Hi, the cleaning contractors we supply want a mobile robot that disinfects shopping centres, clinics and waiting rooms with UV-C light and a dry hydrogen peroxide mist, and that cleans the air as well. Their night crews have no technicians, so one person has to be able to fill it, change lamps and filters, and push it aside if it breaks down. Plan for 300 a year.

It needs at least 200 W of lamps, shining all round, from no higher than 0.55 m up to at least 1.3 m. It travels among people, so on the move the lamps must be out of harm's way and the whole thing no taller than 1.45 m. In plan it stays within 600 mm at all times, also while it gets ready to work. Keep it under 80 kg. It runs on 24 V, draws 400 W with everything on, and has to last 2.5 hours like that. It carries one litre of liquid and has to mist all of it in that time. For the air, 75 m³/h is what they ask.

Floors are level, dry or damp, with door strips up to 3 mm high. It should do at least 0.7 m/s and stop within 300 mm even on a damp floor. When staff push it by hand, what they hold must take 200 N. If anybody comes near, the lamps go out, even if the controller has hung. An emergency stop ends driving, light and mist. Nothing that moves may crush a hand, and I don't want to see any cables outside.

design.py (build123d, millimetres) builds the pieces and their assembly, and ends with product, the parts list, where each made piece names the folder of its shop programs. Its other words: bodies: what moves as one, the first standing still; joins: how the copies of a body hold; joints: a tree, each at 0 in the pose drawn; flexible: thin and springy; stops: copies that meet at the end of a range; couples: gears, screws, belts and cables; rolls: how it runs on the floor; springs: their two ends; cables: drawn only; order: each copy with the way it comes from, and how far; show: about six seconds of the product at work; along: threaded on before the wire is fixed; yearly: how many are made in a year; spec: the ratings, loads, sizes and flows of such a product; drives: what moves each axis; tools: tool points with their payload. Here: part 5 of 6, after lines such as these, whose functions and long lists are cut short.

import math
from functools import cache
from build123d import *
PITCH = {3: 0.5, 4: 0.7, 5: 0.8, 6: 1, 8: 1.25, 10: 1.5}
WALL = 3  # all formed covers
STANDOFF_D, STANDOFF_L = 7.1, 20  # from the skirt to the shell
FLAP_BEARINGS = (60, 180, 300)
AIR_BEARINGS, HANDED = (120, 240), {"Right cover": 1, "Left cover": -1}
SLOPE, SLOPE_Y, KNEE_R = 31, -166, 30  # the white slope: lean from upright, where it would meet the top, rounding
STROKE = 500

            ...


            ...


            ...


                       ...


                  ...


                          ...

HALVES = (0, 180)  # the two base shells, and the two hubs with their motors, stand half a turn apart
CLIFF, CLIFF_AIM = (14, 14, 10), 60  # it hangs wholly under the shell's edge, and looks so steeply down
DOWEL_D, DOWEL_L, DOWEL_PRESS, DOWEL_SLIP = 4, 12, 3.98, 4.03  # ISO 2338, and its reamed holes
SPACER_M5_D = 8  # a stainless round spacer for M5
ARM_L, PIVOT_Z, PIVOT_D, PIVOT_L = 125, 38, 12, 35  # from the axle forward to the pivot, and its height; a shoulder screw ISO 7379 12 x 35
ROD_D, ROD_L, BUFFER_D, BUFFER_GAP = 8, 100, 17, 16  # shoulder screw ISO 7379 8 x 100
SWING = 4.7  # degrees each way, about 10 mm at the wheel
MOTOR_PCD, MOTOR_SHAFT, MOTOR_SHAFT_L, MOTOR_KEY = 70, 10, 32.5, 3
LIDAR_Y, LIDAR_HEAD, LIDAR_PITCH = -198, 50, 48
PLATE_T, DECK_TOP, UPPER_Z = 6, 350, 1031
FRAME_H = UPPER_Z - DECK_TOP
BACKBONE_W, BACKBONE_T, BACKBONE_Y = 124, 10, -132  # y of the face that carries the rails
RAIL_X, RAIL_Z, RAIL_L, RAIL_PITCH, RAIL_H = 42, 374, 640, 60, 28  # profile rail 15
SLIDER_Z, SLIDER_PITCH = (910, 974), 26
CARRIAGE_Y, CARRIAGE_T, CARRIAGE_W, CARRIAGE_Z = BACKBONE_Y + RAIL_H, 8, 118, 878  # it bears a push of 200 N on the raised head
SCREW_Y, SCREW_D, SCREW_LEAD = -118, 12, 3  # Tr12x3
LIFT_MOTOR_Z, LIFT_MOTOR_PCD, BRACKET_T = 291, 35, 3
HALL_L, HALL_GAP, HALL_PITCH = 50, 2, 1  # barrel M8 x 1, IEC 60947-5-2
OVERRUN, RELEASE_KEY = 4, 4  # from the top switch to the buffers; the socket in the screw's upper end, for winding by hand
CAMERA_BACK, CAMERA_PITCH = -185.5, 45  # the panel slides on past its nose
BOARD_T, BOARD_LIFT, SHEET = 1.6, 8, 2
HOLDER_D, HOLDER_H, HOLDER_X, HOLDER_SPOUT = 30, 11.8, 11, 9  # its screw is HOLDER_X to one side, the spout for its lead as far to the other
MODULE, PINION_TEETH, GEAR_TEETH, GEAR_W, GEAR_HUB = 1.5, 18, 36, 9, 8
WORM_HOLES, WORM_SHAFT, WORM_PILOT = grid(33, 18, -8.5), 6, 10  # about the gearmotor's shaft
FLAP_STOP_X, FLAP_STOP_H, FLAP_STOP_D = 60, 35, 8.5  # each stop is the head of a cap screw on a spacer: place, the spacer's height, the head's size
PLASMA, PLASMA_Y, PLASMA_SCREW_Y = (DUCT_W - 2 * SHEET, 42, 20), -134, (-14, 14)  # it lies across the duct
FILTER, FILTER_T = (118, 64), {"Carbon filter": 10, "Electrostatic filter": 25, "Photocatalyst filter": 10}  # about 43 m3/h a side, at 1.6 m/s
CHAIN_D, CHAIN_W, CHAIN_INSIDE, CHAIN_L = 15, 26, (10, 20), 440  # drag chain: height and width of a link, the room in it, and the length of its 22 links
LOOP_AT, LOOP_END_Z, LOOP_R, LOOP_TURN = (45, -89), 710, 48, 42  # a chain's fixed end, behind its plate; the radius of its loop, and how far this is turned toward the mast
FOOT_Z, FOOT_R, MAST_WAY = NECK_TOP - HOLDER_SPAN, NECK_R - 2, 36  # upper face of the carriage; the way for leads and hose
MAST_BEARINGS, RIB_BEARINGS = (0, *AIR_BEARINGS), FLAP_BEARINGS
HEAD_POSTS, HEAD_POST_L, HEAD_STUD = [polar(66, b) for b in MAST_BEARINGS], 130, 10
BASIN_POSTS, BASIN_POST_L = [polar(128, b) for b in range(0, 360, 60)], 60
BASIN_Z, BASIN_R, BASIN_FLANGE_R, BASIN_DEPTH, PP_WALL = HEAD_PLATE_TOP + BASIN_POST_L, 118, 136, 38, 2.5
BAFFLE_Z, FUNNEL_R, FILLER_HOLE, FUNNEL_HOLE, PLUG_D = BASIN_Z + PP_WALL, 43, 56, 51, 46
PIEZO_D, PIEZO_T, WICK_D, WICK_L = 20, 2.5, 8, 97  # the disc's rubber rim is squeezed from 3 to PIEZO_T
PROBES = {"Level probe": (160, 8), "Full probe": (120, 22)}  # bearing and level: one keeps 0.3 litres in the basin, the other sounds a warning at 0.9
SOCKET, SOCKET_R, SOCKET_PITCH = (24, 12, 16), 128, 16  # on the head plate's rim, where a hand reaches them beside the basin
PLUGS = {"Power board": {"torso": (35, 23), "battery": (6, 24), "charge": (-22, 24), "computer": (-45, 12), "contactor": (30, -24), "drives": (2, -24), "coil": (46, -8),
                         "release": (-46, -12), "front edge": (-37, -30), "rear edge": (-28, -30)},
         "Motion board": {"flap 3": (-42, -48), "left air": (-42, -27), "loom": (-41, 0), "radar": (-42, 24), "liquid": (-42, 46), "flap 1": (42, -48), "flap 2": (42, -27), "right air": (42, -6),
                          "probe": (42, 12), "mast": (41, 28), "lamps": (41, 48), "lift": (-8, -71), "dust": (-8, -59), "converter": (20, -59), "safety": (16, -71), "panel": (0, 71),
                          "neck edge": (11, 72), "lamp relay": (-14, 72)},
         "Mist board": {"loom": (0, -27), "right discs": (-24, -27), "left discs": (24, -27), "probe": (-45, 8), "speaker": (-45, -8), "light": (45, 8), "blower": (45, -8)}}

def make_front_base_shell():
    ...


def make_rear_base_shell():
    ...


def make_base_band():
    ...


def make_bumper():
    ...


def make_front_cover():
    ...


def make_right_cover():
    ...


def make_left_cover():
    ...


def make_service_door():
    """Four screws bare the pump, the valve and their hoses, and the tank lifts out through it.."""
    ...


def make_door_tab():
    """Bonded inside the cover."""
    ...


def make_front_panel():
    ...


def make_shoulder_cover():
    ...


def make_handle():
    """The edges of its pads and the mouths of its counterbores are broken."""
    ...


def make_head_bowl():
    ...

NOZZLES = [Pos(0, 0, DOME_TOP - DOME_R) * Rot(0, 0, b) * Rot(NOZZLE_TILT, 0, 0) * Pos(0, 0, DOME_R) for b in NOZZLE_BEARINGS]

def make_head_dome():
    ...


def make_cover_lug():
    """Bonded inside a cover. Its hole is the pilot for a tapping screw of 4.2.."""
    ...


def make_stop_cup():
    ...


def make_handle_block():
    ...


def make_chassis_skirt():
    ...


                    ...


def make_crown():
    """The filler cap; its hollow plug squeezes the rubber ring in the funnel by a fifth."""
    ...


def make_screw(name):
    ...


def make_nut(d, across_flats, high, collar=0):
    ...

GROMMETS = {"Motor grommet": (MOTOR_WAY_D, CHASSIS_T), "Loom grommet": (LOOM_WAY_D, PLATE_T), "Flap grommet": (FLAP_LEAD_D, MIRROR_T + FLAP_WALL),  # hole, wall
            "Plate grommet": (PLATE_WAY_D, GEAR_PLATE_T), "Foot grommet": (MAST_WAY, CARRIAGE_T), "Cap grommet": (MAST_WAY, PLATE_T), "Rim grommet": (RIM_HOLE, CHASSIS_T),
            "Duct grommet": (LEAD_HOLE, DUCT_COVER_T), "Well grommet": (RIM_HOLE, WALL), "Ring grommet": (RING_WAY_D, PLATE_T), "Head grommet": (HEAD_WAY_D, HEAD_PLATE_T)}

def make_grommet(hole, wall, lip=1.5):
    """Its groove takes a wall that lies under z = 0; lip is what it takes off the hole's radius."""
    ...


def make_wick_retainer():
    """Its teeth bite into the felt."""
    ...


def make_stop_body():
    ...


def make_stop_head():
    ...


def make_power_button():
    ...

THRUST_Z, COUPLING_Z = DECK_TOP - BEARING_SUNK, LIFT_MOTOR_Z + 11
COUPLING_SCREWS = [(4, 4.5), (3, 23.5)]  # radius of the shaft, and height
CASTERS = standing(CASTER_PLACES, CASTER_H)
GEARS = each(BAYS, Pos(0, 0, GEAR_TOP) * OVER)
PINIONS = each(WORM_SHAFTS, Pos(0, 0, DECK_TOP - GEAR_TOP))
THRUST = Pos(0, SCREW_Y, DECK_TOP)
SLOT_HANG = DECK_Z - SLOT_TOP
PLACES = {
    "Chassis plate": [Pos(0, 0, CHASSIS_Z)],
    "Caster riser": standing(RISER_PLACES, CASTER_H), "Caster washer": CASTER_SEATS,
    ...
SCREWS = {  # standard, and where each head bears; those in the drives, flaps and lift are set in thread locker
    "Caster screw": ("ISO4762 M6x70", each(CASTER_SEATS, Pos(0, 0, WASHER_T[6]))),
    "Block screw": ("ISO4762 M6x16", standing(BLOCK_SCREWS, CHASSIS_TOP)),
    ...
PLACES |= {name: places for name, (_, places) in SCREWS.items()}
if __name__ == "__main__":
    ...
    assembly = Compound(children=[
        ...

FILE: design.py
        *[at * make_wick_retainer() for at in PLACES["Wick retainer"]],  # Wick retainer
        PLACES["Crown seal"][0] * make_grommet(FUNNEL_HOLE, PP_WALL, 3),  # Crown seal-1
        PLACES["Crown"][0] * make_crown(),  # Crown-1
        *[at * make_cover_lug() for at in PLACES["Cover lug"]],  # Cover lug
        *[at * make_grommet(*GROMMETS["Rim grommet"]) for at in PLACES["Rim grommet"]],  # Rim grommet
        *[at * make_grommet(*GROMMETS["Motor grommet"]) for at in PLACES["Motor grommet"]],  # Motor grommet
        PLACES["Loom grommet"][0] * make_grommet(*GROMMETS["Loom grommet"]),  # Loom grommet-1
        *[at * make_grommet(*GROMMETS["Flap grommet"]) for at in PLACES["Flap grommet"]],  # Flap grommet
        *[at * make_grommet(*GROMMETS["Plate grommet"]) for at in PLACES["Plate grommet"]],  # Plate grommet
        PLACES["Foot grommet"][0] * make_grommet(*GROMMETS["Foot grommet"]),  # Foot grommet-1
        PLACES["Cap grommet"][0] * make_grommet(*GROMMETS["Cap grommet"]),  # Cap grommet-1
        *[at * make_grommet(*GROMMETS["Duct grommet"]) for at in PLACES["Duct grommet"]],  # Duct grommet
        PLACES["Rear base shell"][0] * make_rear_base_shell(),  # Rear base shell-1
        *[at * make_base_band() for at in PLACES["Base band"]],  # Base band
        *[at * make_bumper() for at in PLACES["Bumper"]],  # Bumper
        PLACES["Right cover"][0] * make_right_cover(),  # Right cover-1
        PLACES["Left cover"][0] * make_left_cover(),  # Left cover-1
        PLACES["Service door"][0] * make_service_door(),  # Service door-1
        *[at * make_door_tab() for at in PLACES["Door tab"]],  # Door tab
        *[at * make_handle_block() for at in PLACES["Handle block"]],  # Handle block
        PLACES["Power button"][0] * make_power_button(),  # Power button-1
        PLACES["Brake button"][0] * make_power_button(),  # Brake button-1
        PLACES["Stop cup"][0] * make_stop_cup(),  # Stop cup-1
        PLACES["Stop button"][0] * make_stop_body(),  # Stop button-1
        PLACES["Stop button head"][0] * make_stop_head(),  # Stop button head-1
        *[at * make_nut(22, 26, 4) for at in PLACES["Button nut"]],  # Button nut
        PLACES["Chassis skirt"][0] * make_chassis_skirt(),  # Chassis skirt-1
        PLACES["Front base shell"][0] * make_front_base_shell(),  # Front base shell-1
        PLACES["Front cover"][0] * make_front_cover(),  # Front cover-1
        PLACES["Front panel"][0] * make_front_panel(),  # Front panel-1
        PLACES["Shoulder cover"][0] * make_shoulder_cover(),  # Shoulder cover-1
        PLACES["Handle"][0] * make_handle(),  # Handle-1
        PLACES["Head bowl"][0] * make_head_bowl(),  # Head bowl-1
        PLACES["Head dome"][0] * make_head_dome(),  # Head dome-1
        *[at * make_screw(SCREWS["Caster screw"][0]) for at in PLACES["Caster screw"]],  # Caster screw
        *[at * make_screw(SCREWS["Block screw"][0]) for at in PLACES["Block screw"]],  # Block screw
        *[at * make_screw(SCREWS["Bar screw"][0]) for at in PLACES["Bar screw"]],  # Bar screw
        *[at * make_screw(SCREWS["Hub screw"][0]) for at in PLACES["Hub screw"]],  # Hub screw
        *[at * make_screw(SCREWS["Wheel screw"][0]) for at in PLACES["Wheel screw"]],  # Wheel screw
        *[at * make_screw(SCREWS["Shaft screw"][0]) for at in PLACES["Shaft screw"]],  # Shaft screw
        *[at * make_screw(SCREWS["Tray screw"][0]) for at in PLACES["Tray screw"]],  # Tray screw
        *[at * make_screw(SCREWS["Clamp screw"][0]) for at in PLACES["Clamp screw"]],  # Clamp screw
        *[at * make_screw(SCREWS["Chassis unit screw"][0]) for at in PLACES["Chassis unit screw"]],  # Chassis unit screw
        *[at * make_screw(SCREWS["Cliff screw"][0]) for at in PLACES["Cliff screw"]],  # Cliff screw
        *[at * make_screw(SCREWS["Board screw"][0]) for at in PLACES["Board screw"]],  # Board screw
        *[at * make_screw(SCREWS["Pillar screw"][0]) for at in PLACES["Pillar screw"]],  # Pillar screw
        *[at * make_screw(SCREWS["Slot screw"][0]) for at in PLACES["Slot screw"]],  # Slot screw
        *[at * make_screw(SCREWS["Lidar screw"][0]) for at in PLACES["Lidar screw"]],  # Lidar screw
        *[at * make_screw(SCREWS["Dust sensor screw"][0]) for at in PLACES["Dust sensor screw"]],  # Dust sensor screw
        *[at * make_screw(SCREWS["Frame screw"][0]) for at in PLACES["Frame screw"]],  # Frame screw
        *[at * make_screw(SCREWS["Post screw"][0]) for at in PLACES["Post screw"]],  # Post screw
        *[at * make_screw(SCREWS["Housing screw"][0]) for at in PLACES["Housing screw"]],  # Housing screw
        *[at * make_screw(SCREWS["Rail screw"][0]) for at in PLACES["Rail screw"]],  # Rail screw
        *[at * make_screw(SCREWS["Slider screw"][0]) for at in PLACES["Slider screw"]],  # Slider screw
        *[at * make_screw(SCREWS["Nut block screw"][0]) for at in PLACES["Nut block screw"]],  # Nut block screw
        *[at * make_screw(SCREWS["Lead nut screw"][0]) for at in PLACES["Lead nut screw"]],  # Lead nut screw
        *[at * make_screw(SCREWS["Lift motor screw"][0]) for at in PLACES["Lift motor screw"]],  # Lift motor screw
        *[at * make_screw(SCREWS["Lift bracket screw"][0]) for at in PLACES["Lift bracket screw"]],  # Lift bracket screw
        *[at * make_screw(SCREWS["Backbone unit screw"][0]) for at in PLACES["Backbone unit screw"]],  # Backbone unit screw
        *[at * make_screw(SCREWS["Camera screw"][0]) for at in PLACES["Camera screw"]],  # Camera screw
        *[at * make_screw(SCREWS["Flap motor screw"][0]) for at in PLACES["Flap motor screw"]],  # Flap motor screw
        *[at * make_screw(SCREWS["Set screw"][0]) for at in PLACES["Set screw"]],  # Set screw
        *[at * make_screw(SCREWS["Flap end screw"][0]) for at in PLACES["Flap end screw"]],  # Flap end screw
        *[at * make_screw(SCREWS["Flap stop screw"][0]) for at in PLACES["Flap stop screw"]],  # Flap stop screw
        *[at * make_screw(SCREWS["Spindle screw"][0]) for at in PLACES["Spindle screw"]],  # Spindle screw
        *[at * make_screw(SCREWS["Wire cover screw"][0]) for at in PLACES["Wire cover screw"]],  # Wire cover screw
        *[at * make_screw(SCREWS["Shelf screw"][0]) for at in PLACES["Shelf screw"]],  # Shelf screw
        *[at * make_screw(SCREWS["Flap holder screw"][0]) for at in PLACES["Flap holder screw"]],  # Flap holder screw
        *[at * make_screw(SCREWS["Foot holder screw"][0]) for at in PLACES["Foot holder screw"]],  # Foot holder screw
        *[at * make_screw(SCREWS["Cap holder screw"][0]) for at in PLACES["Cap holder screw"]],  # Cap holder screw
        *[at * make_screw(SCREWS["Anchor screw"][0]) for at in PLACES["Anchor screw"]],  # Anchor screw
        *[at * make_screw(SCREWS["Chain screw"][0]) for at in PLACES["Chain screw"]],  # Chain screw
        *[at * make_screw(SCREWS["Hanger screw"][0]) for at in PLACES["Hanger screw"]],  # Hanger screw
        *[at * make_screw(SCREWS["Mast screw"][0]) for at in PLACES["Mast screw"]],  # Mast screw
        *[at * make_screw(SCREWS["Duct screw"][0]) for at in PLACES["Duct screw"]],  # Duct screw
        *[at * make_screw(SCREWS["Plasma screw"][0]) for at in PLACES["Plasma screw"]],  # Plasma screw
        *[at * make_screw(SCREWS["Fan screw"][0]) for at in PLACES["Fan screw"]],  # Fan screw
        *[at * make_screw(SCREWS["Plate screw"][0]) for at in PLACES["Plate screw"]],  # Plate screw
        *[at * make_screw(SCREWS["Ballast screw"][0]) for at in PLACES["Ballast screw"]],  # Ballast screw
        *[at * make_screw(SCREWS["Pump screw"][0]) for at in PLACES["Pump screw"]],  # Pump screw
        *[at * make_screw(SCREWS["Shell screw"][0]) for at in PLACES["Shell screw"]],  # Shell screw
        *[at * make_screw(SCREWS["Deck lug screw"][0]) for at in PLACES["Deck lug screw"]],  # Deck lug screw
        *[at * make_screw(SCREWS["Ring lug screw"][0]) for at in PLACES["Ring lug screw"]],  # Ring lug screw
        *[at * make_screw(SCREWS["Ring unit screw"][0]) for at in PLACES["Ring unit screw"]],  # Ring unit screw
        *[at * make_screw(SCREWS["Handle screw"][0]) for at in PLACES["Handle screw"]],  # Handle screw
        *[at * make_screw(SCREWS["Door screw"][0]) for at in PLACES["Door screw"]],  # Door screw
        *[at * make_screw(SCREWS["Upper panel screw"][0]) for at in PLACES["Upper panel screw"]],  # Upper panel screw
        *[at * make_screw(SCREWS["Lower panel screw"][0]) for at in PLACES["Lower panel screw"]],  # Lower panel screw
        *[at * make_screw(SCREWS["Well screw"][0]) for at in PLACES["Well screw"]],  # Well screw
        *[at * make_screw(SCREWS["Head plate screw"][0]) for at in PLACES["Head plate screw"]],  # Head plate screw
        *[at * make_screw(SCREWS["Blower screw"][0]) for at in PLACES["Blower screw"]],  # Blower screw
        *[at * make_screw(SCREWS["Speaker screw"][0]) for at in PLACES["Speaker screw"]],  # Speaker screw
        *[at * make_screw(SCREWS["Socket screw"][0]) for at in PLACES["Socket screw"]],  # Socket screw
        *[at * make_screw(SCREWS["Basin screw"][0]) for at in PLACES["Basin screw"]],  # Basin screw
        *[at * make_screw(SCREWS["Nozzle screw"][0]) for at in PLACES["Nozzle screw"]],  # Nozzle screw
        *[at * make_screw(SCREWS["Dome screw"][0]) for at in PLACES["Dome screw"]],  # Dome screw
    ])


# ======== The product

WHITE, GREY, BLACK = "#f4f1ee paint", "#8e8a8a paint", "black paint"
SHEET_AL, BAR_AL, PROFILE_AL, STEEL = "aluminium 5052-H32", "aluminium 6061-T6", "aluminium 6063-T6", "mild steel S235"

MADE = [  # material, finish, pieces
    ("ASA", WHITE, "Front base shell, Rear base shell, Front cover, Right cover, Left cover, Shoulder cover, Head bowl, Head dome, Filter drawer"),
    ("ASA", GREY, "Front panel"), ("ASA", "white plastic", "Cover lug, Fan collar, Camera bezel"), ("aluminium A356", WHITE, "Handle"),
    ("PP", "#f4f1ee plastic", "Crown, Nozzle, Wick holder, Basin, Baffle, Drip tray"), ("SAN", "#e9e6e4 plastic", "Light ring"), ("HDPE", "white plastic", "Tank"),
    ("PTFE", "white plastic", "Neck wiper"), ("rubber EPDM", "black rubber", "Base band"),
    (STEEL, BLACK, "Chassis plate, Chassis skirt"), ("structural steel S355", BLACK, "Swing arm, Right swing arm"), ("spring steel", "zinc steel", "Suspension spring"),
    ("stainless steel 303", "stainless steel", "Drive spindle, Upper spindle"), ("stainless steel 304", "stainless steel", "Tube guard"),
    ("steel C45", "blackened steel", "Wheel axle"), ("steel C45", "zinc steel", "Flap pinion, Flap gear"),
    (BAR_AL, "aluminium", "Pivot block, Wheel bearing housing, Bearing spacer, Pillar, Deck, Upper ring, Backbone, Bearing housing, Thrust housing, Nut block, Handle block, Stop cup"),
    (SHEET_AL, "aluminium", "Battery tray, Lift motor bracket, Mast carriage, Camera bracket, Panel bracket, Air duct, Duct cover, Ballast plate, Liquid plate, Tank strap, Head plate"),
    (SHEET_AL, "polished aluminium", "Flap mirror, Lamp shelf, Wire cover"), (SHEET_AL, WHITE, "Flap end, Mast cap"), (SHEET_AL, BLACK, "Battery clamp, Slot floor, Slot wall, Slot roof"),
    (PROFILE_AL, "aluminium", "Caster riser, Post, Chain anchor"), (PROFILE_AL, "polished aluminium", "Mast core"), (PROFILE_AL, WHITE, "Flap body, Mast rib"),
    ("FR4", "green plastic", "Power board, Motion board, Mist board"),
    (BAR_AL, "aluminium", "Cross bar"), ("ASA", WHITE, "Service door"), (SHEET_AL, "aluminium", "Door tab"), (SHEET_AL, WHITE, "Lidar cheek"), ("stainless steel 304", "stainless steel", "Wick spring"),
    (SHEET_AL, "aluminium", "Chain hanger"),
]


def thread(d, points, start, end, male=False, pitch=None):
    """Threads of a bought unit, along its z."""
    return [{"male": male, "d": d, "pitch": pitch or PITCH[d], "from": [x, y, start], "to": [x, y, end]} for x, y in points]


def bought(name, material, finish, grams, *threads):
    return {"bought": name, "material": material, "finish": finish, "grams": grams} | ({"threads": sum(threads, [])} if threads else {})


def standoff(d, length, stud, grams):
    return bought(f"male-female hexagon standoff M{d} x {length} + {stud}", "stainless steel", "stainless steel", grams,
                  thread(d, AXIS, 0, -stud, True), thread(d, AXIS, length, length - min(length - 2, 2.5 * d)))


AXIS = [(0, 0)]
CASTER = "swivel castor 75 high with a 50 x 20 polyurethane wheel on ball bearings, plate 60 x 60, 50 kg"
WHEEL, WHEEL_DRIVE = "wheel 170 x 40, polyurethane tyre on an aluminium rim", "brushless planetary gear motor 24 V 100 W, 25:1, with a spring brake of 0.2 N m and encoder"
RAIL, LEAD_SCREW = "hard-chromed profile rail 15, 640 long, with two sealed standard carriages, 11.4 kN", "stainless lead screw Tr12x3 with turned ends, a hexagon socket 4 and bronze flange nut"
LIFT_DRIVE, FLAP_DRIVE = "planetary gear motor 42 mm, 24 V 30 W, 5:1, with encoder", "worm gear motor 24 V 6 W, 10 rpm, 1 N m, 46 x 32"
STOP_SWITCH, CONTACTS = "emergency stop button 22 mm, 36 mm head, twist release, 2 NC", "charging contact block, two poles, 30 V 20 A"
BOUGHT = {
    "Caster plate": bought(CASTER, "steel", "zinc steel", 105), "Caster fork": bought(CASTER, "steel", "zinc steel", 105), "Caster wheel": bought(CASTER, "polyurethane", "dark grey plastic", 45),
    "Pivot bush": bought("dry-running plastic flange bush 12 x 14 x 12", "acetal", "dark grey plastic", 1),
    "Pivot bolt": bought("shoulder screw ISO 7379 12 x 35, M10", "steel", "blackened steel", 56, thread(10, AXIS, -PIVOT_L, -PIVOT_L - 16, True)),
    "Spring rod": bought("shoulder screw ISO 7379 8 x 100, M6", "steel", "blackened steel", 46, thread(6, AXIS, -ROD_L, -ROD_L - 11, True)),
    "Pivot nut": {"bought": "ISO7040 M10"}, "Rod nut": {"bought": "ISO4035 M6"}, "Thrust nut": {"bought": "ISO7040 M8"}, "Switch nut": {"bought": "ISO4035 M8x1"}, "Dowel": {"bought": f"ISO2338 {DOWEL_D}x{DOWEL_L}"},
    "Caster washer": {"bought": "ISO7089 M6"}, "Plate washer": {"bought": "ISO7089 M4"},
    "Head washer": bought("large or penny washer ISO7093 M5, 15 x 1, zinc steel", "mild steel", "zinc steel", 1.2),
    "Head spacer": bought(f"round spacer {SPACER_M5_D} x 5.3 x {WALL}, stainless", "stainless steel", "stainless steel", 0.7),
    "Clinch nut": {"bought": "CLINCH M4"}, "Skirt standoff": {"bought": f"STANDOFF M4x{STANDOFF_L}"}, "Battery pad": {"bought": "FOOT 20x3"},
    "Chain bracket": bought(f"end bracket with tie comb, for a drag chain {CHAIN_INSIDE[0]} x {CHAIN_INSIDE[1]} inside, R {LOOP_R}, {CHAIN_L} long", "PA6", "black plastic", 3),
    "Spindle sleeve": bought("silicone sleeve 5 x 6.2, 77 long", "silicone", "white plastic", 1),
    "Hose clip": bought("spring hose clip for a hose of 6", "stainless steel", "stainless steel", 0.3) | {"flexible": True}, "Cap clip": bought("worm-drive hose clip 25 to 40, 9 wide", "stainless steel", "stainless steel", 16),
    "Drain clip": bought("spring hose clip for a hose of 8", "stainless steel", "stainless steel", 0.4) | {"flexible": True},
    "Plate seal": bought("soft self-adhesive foam strip 4 x 6, 870 long", "foam", "black plastic", 2), "Dome seal": bought("soft self-adhesive foam tape 3 x 1.5, 1150 long", "foam", "white plastic", 1),
    "Basin gasket": bought("closed-cell FKM sponge strip 4 x 3, 750 long, joined to a ring", "foam", "black plastic", 4),
    "Wick retainer": bought("push-on retaining clip for a shaft of 8, stainless", "stainless steel", "stainless steel", 0.2) | {"flexible": True},
    "Drawer seal": bought("soft self-adhesive foam strip 8 x 6, 120 long", "foam", "black plastic", 1), "Drawer side seal": bought("soft self-adhesive foam strip 8 x 4, 74 long", "foam", "black plastic", 1),
    "Probe nut": bought("hexagon nut M8, PVDF", "PVDF", "grey plastic", 1, thread(8, AXIS, 0, 6.5)),
    "Axle circlip": bought("retaining circlip for a 17 mm shaft, DIN 471", "spring steel", "blackened steel", 1) | {"flexible": True},
    **dict.fromkeys(("Wheel bearing inner", "Wheel bearing outer"), {"bought": "BEARING 6203"}), **dict.fromkeys(("Bearing inner", "Bearing outer"), {"bought": "BEARING 608"}),
    "Wheel rim": bought(WHEEL, "aluminium", "aluminium", 290), "Wheel tyre": bought(WHEEL, "polyurethane", "black rubber", 280),
    "Wheel gearbox": bought(WHEEL_DRIVE, "steel", "blackened steel", 900, thread(5, on_circle(MOTOR_PCD), 0, -10)), "Wheel motor": bought(WHEEL_DRIVE, "aluminium", "black paint", 850),
    "Wheel brake": bought(WHEEL_DRIVE, "steel", "zinc steel", 380), "Wheel encoder": bought(WHEEL_DRIVE, "ABS", "black plastic", 40), "Wheel motor shaft": bought(WHEEL_DRIVE, "steel", "steel", 30, thread(4, AXIS, MOTOR_SHAFT_L, MOTOR_SHAFT_L - 14)),
    "Shaft washer": bought("wide washer 4.3 x 13 x 1", "steel", "zinc steel", 1),
    "Rebound buffer": bought("rubber hollow spring 17 x 8 x 12", "rubber", "black rubber", 3), "Bump buffer": bought("rubber hollow spring 17 x 8 x 51", "rubber", "black rubber", 11),
    "Bumper": bought("rubber safety edge 22 x 11, 480 long, with a chain of opening contacts, 24 V 1 A", "rubber", "black rubber", 110),
    "Edge plug": bought("sealed in-line plug, two poles, on a self-adhesive clip", "PA6", "black plastic", 4),
    "Stop plug": bought("in-line plug, four poles, on a self-adhesive clip", "PA6", "black plastic", 4),
    "Neck edge": bought("rubber safety edge 8 x 12, 560 long, closed to a ring, with a chain of contacts that open at 10 N, 24 V 1 A", "rubber", "black rubber", 55),
    "Release plug": bought("rubber blanking grommet for a hole of 12, wall 3", "rubber", "black rubber", 1) | {"flexible": True},
    "Lamp relay": bought("safety relay with forcibly guided contacts, 3 NO and 1 NC, 6 A, 24 V coil", "PC", "yellow plastic", 70),
    "Battery": bought("LiFePO4 battery 25.6 V 50 Ah, with protection circuit, thermistor and a shrouded 50 A socket", "ABS", "black plastic", 11500),
    "Computer": bought("fanless industrial computer 24 V 25 W, with Wi-Fi, CAN, inertial unit and ten sensor sockets", "aluminium", "dark grey paint", 1100),
    "Wheel driver": bought("two-channel brushless servo driver 24 V 2 x 15 A, CAN, with brake outputs, a brake release input and a limit input for each direction", "aluminium", "black paint", 260),
    "Contactor": bought("DC contactor 50 A, 24 V coil", "PA6", "black plastic", 130),
    "Contact block": bought(CONTACTS, "PA6", "black plastic", 150), "Charging contact": bought(CONTACTS, "copper", "nickel", 15),
    "Cliff sensor": bought(f"infrared cliff sensor 5 V, aimed {CLIFF_AIM} degrees down", "ABS", "light grey plastic", 4, thread(3, AXIS, 0, 5)),
    "Board standoff": standoff(3, BOARD_LIFT, 4.5, 2), "Head post": standoff(5, HEAD_POST_L, HEAD_STUD, 55), "Basin post": standoff(4, BASIN_POST_L, 6, 19),
    "Slot spacer": bought("round spacer 8 x 4.3 x 27, aluminium", "aluminium", "black paint", 3), "Slot hanger": bought(f"round spacer 8 x 4.3 x {SLOT_HANG}, aluminium", "aluminium", "aluminium", 6),
    "Lidar": bought("scanning lidar 12 V 3 W, 25 m, Ethernet", "PC", "black plastic", 170, thread(3, grid(LIDAR_PITCH, LIDAR_PITCH), 0, -8)),
    "Dust sensor": bought("fine dust and humidity sensor 5 V with a tube inlet, serial port 3.3 V", "ABS", "dark grey plastic", 40),
    "Rail": bought(RAIL, "bearing steel", "chrome", 928), "Slider": bought(RAIL, "bearing steel", "chrome", 180, thread(4, grid(SLIDER_PITCH, SLIDER_PITCH), RAIL_H, RAIL_H - 5)),
    "Lead screw": bought(LEAD_SCREW, "stainless steel", "stainless steel", 480, thread(8, AXIS, THRUST_Z - 10, THRUST_Z + 1, True)), "Lead nut": bought(LEAD_SCREW, "bronze", "bronze", 55),
    "Coupling": bought("set-screw beam coupling 20 x 28, bores 6 and 8", "aluminium", "aluminium", 18) | {"threads": [
        {"male": False, "d": 4, "pitch": PITCH[4], "from": [0, 10, z], "to": [0, r, z]} for r, z in COUPLING_SCREWS]},
    "Lift motor": bought(LIFT_DRIVE, "steel", "zinc steel", 620, thread(4, on_circle(LIFT_MOTOR_PCD), 0, -8)), "Lift motor shaft": bought(LIFT_DRIVE, "steel", "steel", 12),
    **{name: bought(f"rubber stop buffer 15 x {high}, M4 stud", "rubber", "black rubber", 6, thread(4, AXIS, 0, -PLATE_T, True))
       for name, high in (("Lower buffer", CARRIAGE_Z - STROKE - DECK_TOP), ("Upper buffer", UPPER_Z - FOOT_Z - OVERRUN))},
    "Hall switch": bought("Hall proximity switch M8 x 1, 50 long, 24 V, PNP, opens at the magnet", "brass", "nickel", 14, thread(8, AXIS, 0, HALL_L, True, HALL_PITCH)),
    "Presence radar": bought("24 GHz presence radar 24 V 0.5 W, 8 m, 120 degrees, with two contacts that open on a person", "ABS", "white plastic", 12),
    "Lamp terminal": bought("push-in terminal block, eight poles, 500 V 6 A", "PA6", "grey plastic", 8),
    **{name: bought(f"{'slit ' * (name == 'Rim grommet')}rubber grommet for a hole of {hole}, wall {wall:g}", "rubber", "black rubber", round(hole / 10)) | {"flexible": True} for name, (hole, wall) in GROMMETS.items()},
    "Magnet": {"bought": "MAGNET 6x3"}, "Drawer magnet": {"bought": "MAGNET 10x2"},
    "Converter": bought("DC converter 24 V to 12 V 60 W and 5 V 15 W", "aluminium", "aluminium", 190), "Safety relay": bought("two-channel safety relay 24 V 2 W", "PC", "yellow plastic", 150),
    "Camera": bought("depth camera 5 V 3 W, USB, 90 x 25 x 25", "aluminium", "black plastic", 75, thread(3, [(0, k * CAMERA_PITCH / 2) for k in (-1, 1)], 0, 5)),
    "Flap motor": bought(FLAP_DRIVE, "zinc", "zinc steel", 150, thread(3, WORM_HOLES, 0, -5)), "Flap motor shaft": bought(FLAP_DRIVE, "steel", "steel", 8),
    "Flap stop spacer": bought(f"round spacer {SPACER_M5_D} x 5.3 x {FLAP_STOP_H}, stainless", "stainless steel", "stainless steel", 8), "Flap stop pin": {"bought": f"ISO2338 {DOWEL_D}x{DOWEL_L}"},
    "Lamp holder": bought("G13 lamp holder, twist lock with spring clip contacts, 250 V 2 A", "ceramic", "white plastic", 14, thread(4, [(HOLDER_X, 0)], 0, 8)),
    "UV tube": bought("UV-C tube lamp T8 G13 25 W, 437 mm, 253.7 nm", "glass", "#b9dcff plastic", 70),
    "Ballast": bought("three-lamp electronic ballast 24 V, 3 x 25 W, isolated, preheats the cathodes, shuts off without a lamp", "aluminium", "white paint", 300),
    "Air fan": bought("axial fan 120 x 120 x 25, 24 V 8 W, 190 m3/h, 110 Pa", "PBT", "black plastic", 190), "Blower": bought("axial fan 50 x 50 x 15, 12 V 1.5 W, 21 m3/h", "PBT", "black plastic", 28),
    "Plasma module": bought("plasma air cleaner module 24 V 8 W, with 365 nm LEDs for a photocatalyst", "PC", "dark grey plastic", 190) | {"threads": [
        {"male": False, "d": 3, "pitch": PITCH[3], "from": [k * PLASMA[0] / 2, y, 0], "to": [k * (PLASMA[0] / 2 - 6), y, 0]} for k in (-1, 1) for y in PLASMA_SCREW_Y]},
    "Carbon filter": bought("activated carbon honeycomb filter 118 x 64 x 10", "foam", "black plastic", 22), "Electrostatic filter": bought("pleated electrostatic filter 118 x 64 x 25", "felt", "white plastic", 16),
    "Photocatalyst filter": bought("photocatalyst honeycomb filter 118 x 64 x 10", "foam", "grey plastic", 20),
    "Slot nut": bought("T-slot nut M4, slot 6", "steel", "zinc steel", 3, thread(4, AXIS, -0.3, -5.4)),
    "Peroxide probe": bought("hydrogen peroxide vapour sensor 24 V with a tube inlet, output 0 to 10 V", "PC", "grey plastic", 60),
    "Tank cap": bought("vented push-on FKM rubber cap 34 with dip tube", "rubber FKM", "black rubber", 14), "Tank level sensor": bought("capacitive level sensor 5 V, self-adhesive", "ABS", "black plastic", 8),
    "Pump": bought("reversing peristaltic pump 24 V 5 W, 100 ml/min", "PP", "white plastic", 130), "Valve": bought("solenoid valve 24 V 3 W, PVDF, 6 mm hose", "PVDF", "grey plastic", 90),
    "Speaker": bought("voice loudspeaker 40 mm square, 8 ohm, 3 W", "steel", "black plastic", 30),
    "Head socket": bought("panel socket, ten ways, coded by a key", "PA6", "white plastic", 5, thread(3, pair(SOCKET_PITCH / 2), 0, 6)),
    **{name: bought(f"optical level probe M8, {BASIN_DEPTH + PP_WALL - level:.0f} long, 5 V", "PPSU", "grey plastic", 6, thread(8, AXIS, 0, -12, True)) for name, (_, level) in PROBES.items()},
    "Warning light": bought("LED strip 12 V 6 W, 10 wide, self-adhesive", "silicone", "white plastic", 30),
    "Atomiser": bought("ultrasonic mesh atomiser disc 20 mm, 108 kHz, 2 W, in an FKM rim", "stainless steel", "stainless steel", 2),
    "Wick": bought(f"polyester wick 8 x {WICK_L}", "felt", "white plastic", 1), "Crown seal": bought("FKM grommet for a hole of 51, bore 45, wall 2.5", "rubber FKM", "black rubber", 5) | {"flexible": True},
    "Power button": bought("latching push button 22 mm, stainless, 24 V 3 A", "stainless steel", "stainless steel", 30, thread(22, AXIS, 0, -22, True, 1)),
    "Brake button": bought("latching push button 22 mm, stainless, 24 V 3 A, 1 NO and 1 NC, with plug", "stainless steel", "stainless steel", 30, thread(22, AXIS, 0, -22, True, 1)),
    "Stop button": bought(STOP_SWITCH, "PA6", "black plastic", 42, thread(22, AXIS, 0, -16, True, 1)), "Stop button head": bought(STOP_SWITCH, "PA6", "#b01e28 plastic", 12),
    "Button nut": bought("panel nut M22 x 1", "brass", "nickel", 5, thread(22, AXIS, 0, 4, False, 1)),
}


def copies(names, *numbers):
    """The copies of these pieces: all, or those with these numbers."""
    return [f"{name}-{n}" for name in names.split(", ") for n in numbers or range(1, len(PLACES[name]) + 1)]


def share(names, i, of, first=None):
    """Share i out of so many equal ones of these pieces' copies (of their first copies, if not all count)."""
    found = []
    for name in names.split(", "):
        n = (first or len(PLACES[name])) // of
        found += copies(name, *range(i * n + 1, (i + 1) * n + 1))
    return found


def place_of(copy):
    name, n = copy.rsplit("-", 1)
    return PLACES[name][int(n) - 1]


def xyz(vector): return [round(v, 4) for v in vector]
def way_of(copy, own=(0, 0, 1)): return xyz((place_of(copy) * Pos(*own)).position - place_of(copy).position)
def towards(bearing): return xyz((*polar(1, bearing), 0))
def group(name, *steps): return [{"group": name, "steps": sum(steps, [])}]
def first(what): return [{"put": what}]


def put(what, way, travel):
    return [{"put": what, "from": list(way), "travel": travel}]


def fit(what, travel=30, own=(0, 0, 1)):
    """Steps that bring these copies in, each along its own z or another of its own directions."""
    ways = {}
    for copy in what:
        ways.setdefault(tuple(way_of(copy, own)), []).append(copy)
    return [step for way, together in ways.items() for step in put(together, way, travel)]


UP, DOWN, FRONT, REAR, BEHIND, AHEAD = (0, 0, 1), (0, 0, -1), (0, -1, 0), (0, 1, 0), (0, 0, -1), (0, -1, 0)
HANDS, ARMS = ("right", "left"), ("Right swing arm-1", "Swing arm-1")
BEARING = "Bearing inner, Bearing outer"


def drive_unit(i):
    one = lambda names: share(names, i, 2)
    out, back = towards(90 + HALVES[i]), towards(270 + HALVES[i])
    inner, outer = (copies("Wheel bearing inner, Wheel bearing outer", 2 * i + n) for n in (1, 2))
    return (group(f"{HANDS[i]} pivot", first(one("Pivot block")), fit(one("Pivot bush")))
            + group(f"{HANDS[i]} drive", first(one("Wheel bearing housing")), put(outer, back, 45), put(one("Bearing spacer"), back, 30), put(inner, back, 25),
                    put(one("Wheel axle"), out, 45), put(one("Axle circlip"), back, 10), put([ARMS[i]], back, 15),
                    put(one("Wheel gearbox, Wheel motor, Wheel brake, Wheel encoder, Wheel motor shaft"), back, 70), fit(one("Hub screw"), 45),
                    fit(one("Shaft washer")), fit(one("Shaft screw")), put([f"@{HANDS[i]} pivot"], back, 40), fit(one("Pivot bolt"), 60), fit(one("Pivot nut"), 50)))


def axle_end(i):
    one, out = lambda names: share(names, i, 2), towards(90 + HALVES[i])
    return put([f"@{HANDS[i]} drive"], out, 160) + fit(one("Bar screw")) + put(one("Wheel rim, Wheel tyre"), out, 50) + fit(one("Wheel screw"))


def suspension(i):
    one, back = lambda names: share(names, i, 2), towards(270 + HALVES[i])
    return (group(f"{HANDS[i]} spring", first(one("Suspension spring")), put(one("Bump buffer"), UP, 60))
            + [{"put": [f"@{HANDS[i]} spring"], "path": [[100 * back[0], 0, 0], [0, 0, -150]]}]
            + group(f"{HANDS[i]} rod", first(one("Spring rod")), put(one("Rebound buffer"), UP, 115)) + put([f"@{HANDS[i]} rod"], DOWN, 150) + fit(one("Rod nut")))


def wick(n):
    return (group(f"wick {n}", first(copies("Wick", n)), fit(copies("Wick retainer", n), 15))
            + group(f"wick holder {n}", first(copies("Wick holder", n)), fit(copies("Wick spring", n)), put([f"@wick {n}"], way_of(f"Wick-{n}"), WICK_L + 10))
            + put([f"@wick holder {n}"], way_of(f"Wick-{n}", BEHIND), 40))


def board(name, i, way):
    return fit(share("Board standoff", i, 3)) + put(copies(name), way, 40) + fit(share("Board screw", i, 3))


def flap(i):
    name, out = f"flap {i + 1}", towards(FLAP_BEARINGS[i])
    ends, steps = [], first(copies("Flap body", i + 1)) + put(copies("Flap mirror", i + 1), out, 40) + fit(share("Flap grommet", i, 3))
    for k, way, spindle in ((2 * i, DOWN, "Drive spindle"), (2 * i + 1, UP, "Upper spindle")):
        ends += group(f"shelf {k + 1}", first(share("Lamp shelf", k, 6)), fit(share("Lamp holder", k, 6, 12)), fit(share("Flap holder screw", k, 6)))
        ends += group(f"flap end {k + 1}", first(share("Flap end", k, 6)), fit(copies(spindle, i + 1)), fit(share("Spindle screw", k, 6)), fit(copies("Spindle sleeve", i + 1), 90) * (way == UP),
                      fit(copies("Flap stop pin", i + 1), 15) * (way == DOWN), fit(share("Wire cover", k, 6)), fit(share("Wire cover screw", k, 6)))
        steps += put([f"@shelf {k + 1}"], out, 50) + fit(share("Shelf screw", k, 6), 40) + put([f"@flap end {k + 1}"], way, 20) + fit(share("Flap end screw", k, 6))
    return ends + group(name, steps, fit(copies("Magnet", i + 1))) + put([f"@{name}"], UP, 750)


def tubes(numbers):
    """Each goes into its holders sideways, and is locked by a quarter turn."""
    return [{"put": [t], "turn": {"at": xyz(place_of(t).position), "axis": list(UP), "angle": 90}, "from": way_of(t, AHEAD), "travel": 70} for t in copies("UV tube", *numbers)]


def air_cleaner(i):
    one, out = lambda names: share(names, i, 2), towards(AIR_BEARINGS[i])
    return (group(f"duct {i + 1}", first(one("Air duct")), fit(share("Clinch nut", i, 2, 8), 10), fit(copies("Drawer seal", 2 * i + 1) + copies("Drawer magnet", i + 3), 20),
                  put(one("Drawer side seal"), out, 90), put(one("Plasma module"), UP, 160), fit(one("Plasma screw"), 15))
            + group(f"duct cover {i + 1}", first(one("Duct cover")), fit(one("Duct grommet") + copies("Drawer seal", 2 * i + 2)))
            + put(one("Slot nut"), UP, FRAME_H) + put([f"@duct {i + 1}"], out, 120) + fit(share("Plate washer", i, 4), 100) + fit(one("Duct screw"), 100)
            + put([f"@duct cover {i + 1}"], out, 100) + fit(one("Air fan"), 60) + fit(one("Fan screw"), 45))


def cover(i, name, bonded):
    """A third of the torso, with its four lugs and what else is bonded inside it."""
    lugs = copies("Cover lug", 2 * i + 1, 2 * i + 2, 2 * i + 7, 2 * i + 8)
    return (group(name, first(copies(name)), fit(lugs, 50, REAR), fit(bonded, 30, (0, 0, -1 if i else 1)))
            + put([f"@{name}"], towards(MAST_BEARINGS[i]), 260) + fit(share("Ring lug screw, Deck lug screw", i, 3), 25))


AXLE = (drive_unit(0) + drive_unit(1) + group("axle", first(copies("Cross bar")), axle_end(0), axle_end(1))
        + put(["@axle"], DOWN, 170) + fit(copies("Block screw")) + suspension(0) + suspension(1))
LIFT = (group("lead screw", first(copies("Lead screw, Lead nut")), put(copies("Thrust housing"), DOWN, 60), put(copies(BEARING, 9), DOWN, 60), put(copies(BEARING, 8), DOWN, 50), fit(copies("Thrust nut"), 40),
              put(copies("Nut block"), UP, 160), fit(copies("Lead nut screw")), fit(copies("Magnet", 4)))
        + put(["@lead screw"], UP, 60) + fit(copies("Housing screw", 15, 16)) + put(copies("Coupling"), DOWN, 40)
        + group("lift motor", first(copies("Lift motor bracket")), put(copies("Lift motor, Lift motor shaft"), DOWN, 40), fit(copies("Lift motor screw"), 15))
        + put(["@lift motor"], DOWN, 60) + fit(copies("Lift bracket screw")) + fit(copies("Set screw", 7, 8), 30)
        + group("backbone", first(copies("Backbone")), fit(copies("Dowel"), 15), fit(copies("Rail")), fit(copies("Rail screw")), put(copies("Slider", 1, 3), UP, 160), put(copies("Slider", 2, 4), UP, 100),
                fit(copies("Hall switch", 7, 8), 60), fit(copies("Switch nut", 7, 8), 60))
        + [{"put": ["@backbone"], "path": [[0, 0, 10], [0, -120, 0]]}] + fit(copies("Frame screw", 5, 6)) + fit(copies("Lower buffer")))
MAST = ([step for n in (1, 2) for step in group(f"anchor {n}", first(copies("Chain anchor", n)), fit(copies("Chain bracket", n)), fit(share("Chain screw", n - 1, 4)))]
        + group("mast cap", first(copies("Mast cap")), fit(copies("Cap grommet")), fit(copies("Lamp holder", 16, 17, 18)), fit(copies("Cap holder screw")))
        + group("mast", first(copies("Mast carriage")), fit(copies("Foot grommet")), fit(copies("Lamp holder", 13, 14, 15)), fit(copies("Foot holder screw")),
                put(["@anchor 1", "@anchor 2"], DOWN, 50), fit(copies("Anchor screw"), 50), put(copies("Mast core"), UP, 30), put(copies("Mast rib"), UP, 480),
                fit(share("Mast screw", 0, 2)), put(["@mast cap"], UP, 30), fit(share("Mast screw", 1, 2)), tubes((7, 8, 9)), fit(copies("Tube guard"), 40, AHEAD))
        + put(["@mast"], REAR, 60) + fit(copies("Slider screw, Nut block screw")))
ELECTRICS = (fit(copies("Converter, Safety relay, Stop plug"), 60) + group("panel bracket", first(copies("Panel bracket")), fit(copies("Clinch nut", 9, 10), 10)) + put(["@panel bracket"], FRONT, 60)
             + group("camera", first(copies("Camera bracket")), fit(copies("Camera")), fit(copies("Camera screw"), 20)) + put(["@camera"], FRONT, 60)
             + fit(copies("Backbone unit screw"), 70) + board("Motion board", 1, FRONT))
SERVICES = (air_cleaner(0) + air_cleaner(1)
            + [step for n, name, b in zip((0, 1), ("Liquid plate", "Ballast plate"), AIR_BEARINGS)
               for step in group(name, first(copies(name)), fit(share("Chain hanger", n, 2), 30, REAR), fit(share("Hanger screw", n, 2)),
                                 fit(share("Chain bracket", n + 2, 4)), fit(share("Chain screw", n + 2, 4))) + put([f"@{name}"], towards(b), 80)]
            + fit(share("Plate washer", 1, 2) + copies("Plate grommet")) + fit(copies("Plate screw"))
            + group("pump", first(copies("Pump")), fit(copies("Hose clip", 2, 3), 10)) + group("valve", first(copies("Valve")), fit(copies("Hose clip", 4, 5), 10))
            + put(["@pump", "@valve"], towards(AIR_BEARINGS[0]), 60) + fit(copies("Ballast, Peroxide probe, Lamp relay, Tank level sensor"), 60) + fit(copies("Ballast screw"), 50)
            + group("drip tray", first(copies("Drip tray")), fit(copies("Drain clip", 2), 12)) + put(["@drip tray"], towards(AIR_BEARINGS[0]), 100)
            + group("tank", first(copies("Tank")), fit(copies("Tank cap"), 230), fit(copies("Cap clip")), fit(copies("Hose clip", 1), 10))
            + [{"put": ["@tank"], "path": [[0, 0, 25], [100 * v for v in towards(AIR_BEARINGS[0])]]}] + fit(copies("Tank strap"), 90) + fit(copies("Pump screw"), 80))
SLOT = (put(copies("Slot hanger"), DOWN, 30) + group("slot roof", first(copies("Slot roof")), fit(copies("Dust sensor")), fit(copies("Dust sensor screw"), 40)) + put(["@slot roof"], DOWN, 150)
        + put(copies("Slot spacer"), DOWN, 130)
        + group("slot floor", first(copies("Slot floor")), put(copies("Lidar"), DOWN, 40), fit(copies("Lidar screw"), 35), put(copies("Slot wall"), UP, 35), put(copies("Lidar cheek"), UP, 35))
        + put(["@slot floor"], DOWN, 130) + fit(copies("Slot screw"), 110))
TORSO = group("torso", first(copies("Deck")), fit(copies("Loom grommet")), put(copies("Pillar"), DOWN, 30), fit(copies("Pillar screw", 1, 2, 3, 4)),
              fit(copies("Flap motor, Flap motor shaft"), 40, BEHIND), fit(copies("Flap motor screw")),
              *[group(f"bearing {n}", first(copies("Bearing housing", n)), put(copies(BEARING, n), way_of(f"Bearing housing-{n}", BEHIND), 15)) for n in range(1, 8)],
              put([f"@bearing {n}" for n in (1, 2, 3)], UP, 30), fit(copies("Housing screw", *range(1, 7))),
              fit(copies("Hall switch", *range(1, 7)), 60, BEHIND), fit(copies("Switch nut", *range(1, 7), *range(9, 15)), 50),
              fit(copies("Flap stop spacer")), fit(copies("Flap stop screw"), 50),
              LIFT, MAST, ELECTRICS, put(copies("Post"), UP, 30), fit(copies("Frame screw", 1, 2, 3, 4)), SERVICES, flap(0), flap(1), flap(2),
              fit(copies("Flap pinion")), fit(copies("Set screw", 4, 5, 6), 15), fit(copies("Flap gear")), fit(copies("Set screw", 1, 2, 3), 15),
              group("upper ring", first(copies("Upper ring")), put([f"@bearing {n}" for n in (4, 5, 6, 7)], DOWN, 30), fit(copies("Housing screw", *range(7, 15))),
                    fit(copies("Upper buffer, Ring grommet")), put(copies("Handle block"), DOWN, 30), fit(copies("Frame screw", 9, 10, 11, 12)),
                    fit(copies("Presence radar, Lamp terminal")), fit(copies("Ring unit screw"), 40)),
              put(["@upper ring"], UP, 500), fit(copies("Frame screw", 7, 8) + copies("Post screw")),
              cover(0, "Front cover", copies("Cover lug", 13, 14)), cover(1, "Right cover", copies("Fan collar", 1) + copies("Door tab")), cover(2, "Left cover", copies("Fan collar", 2)), SLOT)
HEAD = (put(copies("Head bowl"), UP, 30) + fit(copies("Head spacer"), 200) + fit(copies("Head washer"), 200) + fit(copies("Head post"), 200)
        + group("head plate", first(copies("Head plate")), fit(copies("Plate seal, Head grommet")), board("Mist board", 2, DOWN), fit(copies("Blower, Speaker, Basin post, Head socket")),
                fit(copies("Blower screw, Speaker screw, Socket screw")))
        + put(["@head plate"], UP, 80) + fit(copies("Head plate screw"), 70)
        + group("basin", first(copies("Basin")), fit(copies("Hose clip", 6) + copies("Drain clip", 1), 12), fit(copies("Basin gasket"))) + put(["@basin"], UP, 70)
        + group("baffle", first(copies("Baffle")), fit(copies("Level probe, Full probe"), 40), fit(copies("Probe nut"), 40), fit(copies("Crown seal"))) + put(["@baffle"], UP, 40) + fit(copies("Basin screw"))
        + group("light ring", first(copies("Light ring")), put(copies("Warning light"), UP, 30), fit(copies("Dome seal"))) + put(["@light ring"], UP, 100)
        + group("dome", first(copies("Head dome")), fit(copies("Nozzle")), fit(copies("Atomiser"), 60, BEHIND), *[wick(n) for n in range(1, len(NOZZLES) + 1)], fit(copies("Nozzle screw")))
        + put(["@dome"], UP, 130) + fit(copies("Dome screw")) + put(copies("Crown"), UP, 30))
ORDER = (first(copies("Chassis plate")) + put(copies("Chassis skirt"), DOWN, 30) + fit(copies("Skirt standoff"), 30, BEHIND) + fit(copies("Motor grommet, Rim grommet"))
         + fit(copies("Cliff sensor, Edge plug")) + fit(copies("Cliff screw")) + AXLE + put(copies("Caster riser"), DOWN, 130)
         + [step for n in range(1, 5) for step in put(copies("Caster plate, Caster fork, Caster wheel", n), DOWN, 110)] + fit(copies("Caster washer"), 110) + fit(copies("Caster screw"), 150)
         + put(copies("Battery tray"), UP, 50) + fit(copies("Tray screw")) + put(copies("Battery"), UP, 50)
         + [step for n in (1, 2) for step in group(f"clamp {n}", first(copies("Battery clamp", n)), fit(copies("Battery pad", n), 10, BEHIND))] + put(["@clamp 1", "@clamp 2"], UP, 200) + fit(copies("Clamp screw"), 190)
         + put(copies("Computer, Wheel driver, Contactor"), UP, 200) + put(copies("Contact block, Charging contact"), UP, 200) + fit(copies("Chassis unit screw"), 190) + board("Power board", 0, UP)
         + TORSO + put(["@torso"], UP, 250) + fit(copies("Pillar screw", 5, 6, 7, 8), 160)
         + [step for n, name, way, more in ((1, "Front base shell", FRONT, []), (2, "Rear base shell", REAR, fit(copies("Brake button"), 40) + fit(copies("Button nut", 3), 40)))
            for step in group(name, first(copies(name)), put(copies("Base band, Bumper", n), way, 260), more) + put([f"@{name}"], way, 260)] + fit(copies("Shell screw"))
         + [step for i in (0, 1) for step in group(f"drawer {i + 1}", first(share("Filter drawer", i, 2)), fit(copies("Drawer magnet", i + 1), 20, BEHIND),
                                                   *[put(share(name, i, 2), UP, 70) for name in FILTER_T])
            + put([f"@drawer {i + 1}"], towards(AIR_BEARINGS[i]), 150)]
         + put(copies("Service door"), towards(AIR_BEARINGS[0]), 40) + fit(copies("Door screw"))
         + put(copies("Handle"), REAR, 260) + fit(copies("Handle screw"), 70) + put(copies("Neck wiper"), UP, 470)
         + group("shoulder", first(copies("Shoulder cover")), fit(copies("Neck edge, Well grommet, Release plug"), 60), fit(copies("Stop cup")), fit(copies("Stop button, Stop button head"), 60),
                 fit(copies("Button nut", 1), 40))
         + put(["@shoulder"], UP, 520) + fit(copies("Well screw"), 60)  # the stop button and the neck's edge are then plugged through the open front
         + group("panel", first(copies("Front panel")), fit(copies("Power button, Camera bezel"), 40), fit(copies("Button nut", 2), 40))
         + [{"put": ["@panel"], "path": [xyz((0, -120 * sin(SLOPE), -120 * cos(SLOPE))), [0, -100, 0]]}] + fit(copies("Upper panel screw, Lower panel screw"))
         + HEAD + tubes(range(1, 7)))

BODIES = {"base": copies("Chassis plate")}
JOINTS, STOPS, COUPLES, DRIVES = [], [], [], []


def joint(name, kind, on, what, at, axis, limits=None, **more):
    """A body of that name, and the joint on which it moves."""
    BODIES[name] = what
    JOINTS.append({"name": name, "type": kind, "on": on, "moves": name, "at": xyz(at), "axis": list(axis)} | ({"range": limits} if limits else {}) | more)


joint("axle frame", "hinge", "base", [*ARMS] + copies("Cross bar, Bar screw, Pivot bolt, Pivot nut, Wheel bearing housing, Wheel bearing outer, Bearing spacer, Hub screw, Wheel gearbox, Wheel motor, "
                                                      "Wheel brake, Wheel encoder"), PLACES["Pivot block"][0].position, (1, 0, 0), [-SWING, SWING])  # it droops where the floor falls away
STOPS += [{"joint": "axle frame", "at": at, "between": [ARMS[0], buffer]} for at, buffer in ((SWING, "Bump buffer-1"), (-SWING, "Rebound buffer-1"))]
for i, hand in enumerate(HANDS):
    joint(f"{hand} wheel", "hinge", "axle frame", share("Wheel axle, Axle circlip, Wheel bearing inner, Wheel rim, Wheel tyre, Wheel screw, Wheel motor shaft, Shaft washer, Shaft screw", i, 2),
          PLACES["Wheel axle"][i].position, (1, 0, 0))
    DRIVES.append({"joint": f"{hand} wheel", "by": share("Wheel motor, Wheel motor shaft", i, 2), "rated": 5, "peak": 12, "speed": 540, "brake": True})
# The casters' narrow track lets the body follow the wheels across an uneven floor, so that each wheel keeps 130 N at least.
for n, (caster, wheel) in enumerate(zip(CASTERS, PLACES["Caster wheel"]), 1):
    joint(f"swivel {n}", "hinge", "base", copies("Caster fork", n), caster.position, UP)
    joint(f"caster {n}", "hinge", f"swivel {n}", copies("Caster wheel", n), wheel.position, (1, 0, 0))
joint("lift", "slide", "base", copies("Slider, Slider screw, Lead nut, Nut block, Lead nut screw, Nut block screw, Mast carriage, Mast core, Mast rib, Mast cap, Mast screw, Foot holder screw, Cap holder screw, Tube guard, "
                                      "Chain anchor, Anchor screw, Head bowl, Head spacer, Head washer, Head post, Head plate, Head plate screw, Mist board, Blower, Blower screw, Speaker, Speaker screw, Head socket, Socket screw, Basin post, Basin, Baffle, Basin screw, "
                                      "Plate seal, Head grommet, Basin gasket, Level probe, Full probe, Probe nut, Light ring, Warning light, Dome seal, Head dome, Dome screw, Nozzle, Nozzle screw, "
                                      "Atomiser, Wick holder, Wick, Wick spring, Wick retainer, Crown seal, Crown, Foot grommet, Cap grommet")
      + copies("Magnet", 4) + share("Chain bracket, Chain screw", 0, 2) + copies("Hose clip", 6) + copies("Drain clip", 1) + copies("UV tube", 7, 8, 9) + copies("Lamp holder", *range(13, 19)) + share("Board standoff, Board screw", 2, 3), (0, BACKBONE_Y, SLIDER_Z[0]), UP, [-STROKE, OVERRUN])
joint("lift screw", "hinge", "base", copies("Lead screw, Thrust nut, Coupling, Lift motor shaft") + copies("Bearing inner", 7, 8, 9) + copies("Set screw", 7, 8), THRUST.position, UP)
STOPS += [{"joint": "lift", "at": at, "between": ["Mast carriage-1", buffer]} for at, buffer in ((OVERRUN, "Upper buffer-1"), (-STROKE, "Lower buffer-1"))]
COUPLES.append({"follows": "lift screw", "drive": "lift", "ratio": -360 / SCREW_LEAD, "between": ["Lead screw-1", "Lead nut-1"], "unit": True})
DRIVES.append({"joint": "lift", "by": ["Lift motor-1", "Lift motor shaft-1"], "rated": 300, "peak": 600, "speed": 30})
# The screw locks itself. The top switch cuts the rise 4 mm short of the buffers. Going down, a resistor holds the motor to 0.43 A, after 0.1 s of full current that frees a stalled screw.
# Whatever the mast pinches at the neck presses on the safety edge, which cuts the fall within 1 mm; the mast then rises again. Without power, a hexagon key winds it through the well's floor.
for i, n in enumerate((1, 2, 3)):
    joint(f"flap {n}", "hinge", "base", share("Flap body, Flap mirror, Flap end, Flap end screw, Drive spindle, Upper spindle, Spindle sleeve, Spindle screw, Lamp shelf, Shelf screw, Flap holder screw, Flap gear, Flap grommet, Flap stop pin, Wire cover, Wire cover screw", i, 3)
          + share("Lamp holder", i, 3, 12) + share("UV tube", i, 3, 6) + copies("Magnet, Set screw", n) + copies("Bearing inner", n, n + 3), GEARS[i].position, UP, [0, 180])
    STOPS += [{"joint": f"flap {n}", "at": at, "between": [f"Flap stop pin-{n}", stop]} for at, stop in zip((180, 0), share("Flap stop screw", i, 3))]  # from its Hall switch it creeps to the stop
    joint(f"pinion {n}", "hinge", "base", copies("Flap pinion, Flap motor shaft", n) + copies("Set screw", n + 3), PINIONS[i].position, UP)
    COUPLES.append({"follows": f"pinion {n}", "drive": f"flap {n}", "ratio": -GEAR_TEETH / PINION_TEETH, "between": copies("Flap pinion, Flap gear", n)})
    DRIVES.append({"joint": f"flap {n}", "by": copies("Flap motor, Flap motor shaft", n), "rated": 1.9, "peak": 3.8, "speed": 30})  # the worm locks itself


def joins(kind, these, those):
    """Each of these copies to its partner; those are repeated evenly where they are fewer."""
    return [[copy, those[i * len(those) // len(these)], kind] for i, copy in enumerate(these)]


SHELLS = copies("Front base shell, Rear base shell")
COVERS = copies("Front cover, Right cover, Left cover")
JOINS = (joins("weld", copies("Chassis skirt"), copies("Chassis plate")) + joins("press", copies("Skirt standoff"), copies("Chassis skirt"))
         + joins("press", copies("Clinch nut"), copies("Air duct", *[1] * 4, *[2] * 4) + copies("Panel bracket", 1, 1))
         + joins("glue", copies("Cover lug"), COVERS + COVERS + COVERS[:1]) + joins("glue", copies("Fan collar"), COVERS[1:]) + joins("glue", copies("Base band"), SHELLS) + joins("glue", copies("Bumper"), SHELLS)
         + joins("glue", copies("Magnet"), copies("Flap end", 1, 3, 5) + copies("Nut block")) + joins("glue", copies("Drawer magnet"), copies("Filter drawer, Air duct"))
         + joins("magnet", copies("Drawer magnet", 1, 2), copies("Drawer magnet", 3, 4)) + joins("glue", copies("Drawer side seal"), copies("Air duct"))
         + joins("glue", copies("Drawer seal"), copies("Air duct, Duct cover", 1) + copies("Air duct, Duct cover", 2))
         + joins("glue", copies("Camera bezel"), copies("Front panel")) + joins("glue", copies("Edge plug"), copies("Chassis skirt")) + joins("press", copies("Dowel"), copies("Backbone"))
         + joins("glue", copies("Stop cup"), copies("Shoulder cover")) + joins("glue", copies("Battery pad"), copies("Battery clamp"))
         + joins("glue", copies("Warning light"), copies("Light ring")) + joins("glue", copies("Tank level sensor"), copies("Liquid plate"))
         + joins("glue", copies("Shaft screw"), copies("Wheel motor shaft"))  # thread locker
         + joins("press", copies("Charging contact"), copies("Contact block"))  # they come so from their maker
         + joins("press", copies("Pivot bush"), copies("Pivot block")) + joins("press", copies("Rebound buffer"), copies("Spring rod")) + joins("press", copies("Bump buffer"), copies("Spring rod"))
         + joins("press", copies("Bearing inner", 1, 2, 3), copies("Drive spindle")) + joins("press", copies("Spindle sleeve"), copies("Upper spindle"))
         + joins("press", copies("Flap stop pin"), copies("Flap end", 1, 3, 5))
         + joins("clamp", copies("Wick retainer"), copies("Wick")) + joins("press", copies("Crown"), copies("Crown seal")) + joins("snap", copies("Crown seal"), copies("Baffle"))
         + joins("press", copies("Tank cap"), copies("Tank")) + joins("clamp", copies("Cap clip"), copies("Tank cap")) + joins("clamp", copies("Tube guard"), copies("Mast rib"))
         + joins("clamp", copies("Hose clip"), copies("Tank cap") + copies("Pump, Valve", 1, 1) + copies("Basin")) + joins("clamp", copies("Drain clip"), copies("Basin, Drip tray"))  # the hose lies between each clip and its barb
         + joins("clamp", copies("UV tube"), copies("Lamp holder", 1, 2, 5, 6, 9, 10, 13, 14, 15))  # a quarter turn locks the pins between spring contacts at both ends
         + joins("rests", copies("Photocatalyst filter, Electrostatic filter, Carbon filter"), copies("Electrostatic filter, Carbon filter, Filter drawer")) + joins("rests", copies("Drip tray"), copies("Duct cover", 1))
         + joins("snap", copies("Motor grommet, Rim grommet"), copies("Chassis plate")) + joins("snap", copies("Flap grommet"), copies("Flap body")) + joins("snap", copies("Duct grommet"), copies("Duct cover"))
         + joins("snap", copies("Loom grommet, Plate grommet, Foot grommet, Cap grommet"), copies("Deck, Ballast plate, Liquid plate, Mast carriage, Mast cap"))
         + joins("snap", copies("Well grommet, Release plug"), copies("Shoulder cover")) + joins("snap", copies("Head grommet"), copies("Head plate"))
         + joins("snap", copies("Ring grommet"), copies("Upper ring"))
         + joins("glue", copies("Neck edge, Stop plug, Plate seal, Dome seal"), copies("Shoulder cover, Backbone, Head plate, Light ring"))
         + joins("glue", copies("Door tab"), copies("Right cover")) + joins("glue", copies("Lidar cheek"), copies("Slot wall")))

# ======== Leads and hoses
# Battery rail: 25.6 V, 50 Ah, 30 A fuse on the power board. The dock charges it at 8 A through the rear contacts, a 15 A fuse and a diode.
# Logic rail: 24 V, 5 A fuse. Computer (it feeds lidar, camera and cliff sensors, and sleeps while the bus is silent), bumpers and brake button (1 A fuse) and,
#   through a 1.5 A fuse and the power button, safety relay, motion board, Hall switches, the neck's safety edge, radars, lamp relay and peroxide probe.
# Power rail: 24 V through the contactor. Its coil lies in series with the safety relay (both channels of the stop button) and the brake button; when one opens, the wheel brakes close.
#   The brake button then opens the brakes from the logic rail, with the motors dead, so that the robot can be pushed. The computer keeps a tenth of the charge for that.
#   20 A fuse: wheel driver, 2 x 4.2 A rated and 10 A peak, with encoder inputs and brake outputs; one lead to each drive.
#   Each bumper feeds the driver's limit input for its own direction: a bump, or a cut lead, stops the wheels that way only, and the robot backs off.
#   Within half a metre of anything the lidar slows it to 0.15 m/s, from which it stops in 8 mm of the bumper's 11.
#   20 A fuse: main loom to the motion board. Its five 3.6 A bridges drive the lift (1.6 A, 3.2 A peak, with encoder), the flaps (0.3 A, 0.8 A peak) and, both ways, the pump (0.2 A).
#   It switches the three ballasts (3.5 A, a 5 A fuse each), fans and plasma modules (0.7 A a side, 2 A fuse) and the valve (1 A fuse). Its 5, 10 and 24 V inputs come through dividers.
#   Each of the four radars has two contacts, in two chains. One opens the gates of the ballasts' switches, through a divider that the controller has no pin on;
#   the other holds the lamp relay, whose three contacts lie in the ballasts' feeds. The controller reads the relay's opening contact and each switch's drain, and warns if they disagree.
#   Like gates let the lift rise only while its top switch is shut, and fall only while the neck's safety edge is.
#   The converter (3 A fuse; 12 V and 5 V, with fuses of 3 A and 1 A) hangs on the power rail too, so that the stop button ends the mist as well.
# Head: 12 V, 3 A through the drag chain to the mist board, for nine atomisers (2 W each), blower, warning light, speaker and level probes.
#   The blower sends 8 m3/h from the holes in the bowl out of the ninety jets round the discs, at 5 m/s. The air cleaners run whenever there is mist.
# Liquid: it is poured in under the crown, and pumped down until the tank is full. For a run the pump keeps the basin up to its probe, and empties it afterwards.
#   Light and voice warn when the basin is nearly full; what is still poured, with or without power, runs down the standpipe to the drip tray and the floor.
# The camera sees a drop 0.7 m ahead, and only on floor that it has seen does the robot pass 0.35 m/s. The cliff sensors look 75 to 105 mm ahead of the casters; a stop from 0.35 m/s takes 55 on a wet floor.
# Boards, driver and computer share a CAN bus.
# No two plugs of a board are alike, unless they carry the same on each pin.
# The ties that hold the looms to the frame are left out
CABLES = []


def cable(d, colour, *corners):
    """Straight runs between corners (x, y, z), (x, y, z, body) or (x, y, z, body, radius), bent at that radius or at 3.3 diameters. Between two bodies it hangs free."""
    points, on = [Vector(*c[:3]) for c in corners], [c[3] if len(c) > 3 else "base" for c in corners]
    ways = [(b - a).normalized() for a, b in zip(points, points[1:])]
    through = [(on[0], points[0], ways[0])]
    for i in range(1, len(points) - 1):
        if on[i] != on[i - 1] or on[i] != on[i + 1]:
            through.append((on[i], points[i], ways[i if on[i] != on[i - 1] else i - 1]))
        elif (lead := (sum(corners[i][4:]) or 3.3 * d) * tan(ways[i - 1].get_angle(ways[i]) / 2)) > 0.2:
            through += [(on[i], points[i] - ways[i - 1] * lead, ways[i - 1]), (on[i], points[i] + ways[i] * lead, ways[i])]
    through.append((on[-1], points[-1], ways[-1]))
    CABLES.append({"d": d, "finish": f"{colour} rubber", "through": [[body, xyz(at), xyz(way)] for body, at, way in through]})


def riding(body, *corners): return [(*c[:3], body) for c in corners]
def seen(frame, *corners): return [(*(frame * Pos(*c[:3])).position, *c[3:]) for c in corners]
def handed(k, *corners): return [(k * c[0], *c[1:]) for c in corners]


def arc(r, z, start, end, step=25):
    steps = max(1, round(abs(end - start) / step))
    return [(*polar(r, start + (end - start) * i / steps), z) for i in range(steps + 1)]


def plug(board, name, rise, along=0):
    """From a board's plug (or a pin so far along it) straight up to rise."""
    (x, y), upright = PLUGS[board][name], abs(PLUGS[board][name][0]) > 40
    return seen(PLACES[board][0], *[(x + along * (not upright), y + along * upright, BOARD_T + z) for z in (0, rise)])


def straight_on(corners, z): return [*corners, (*corners[-1][:2], z)]
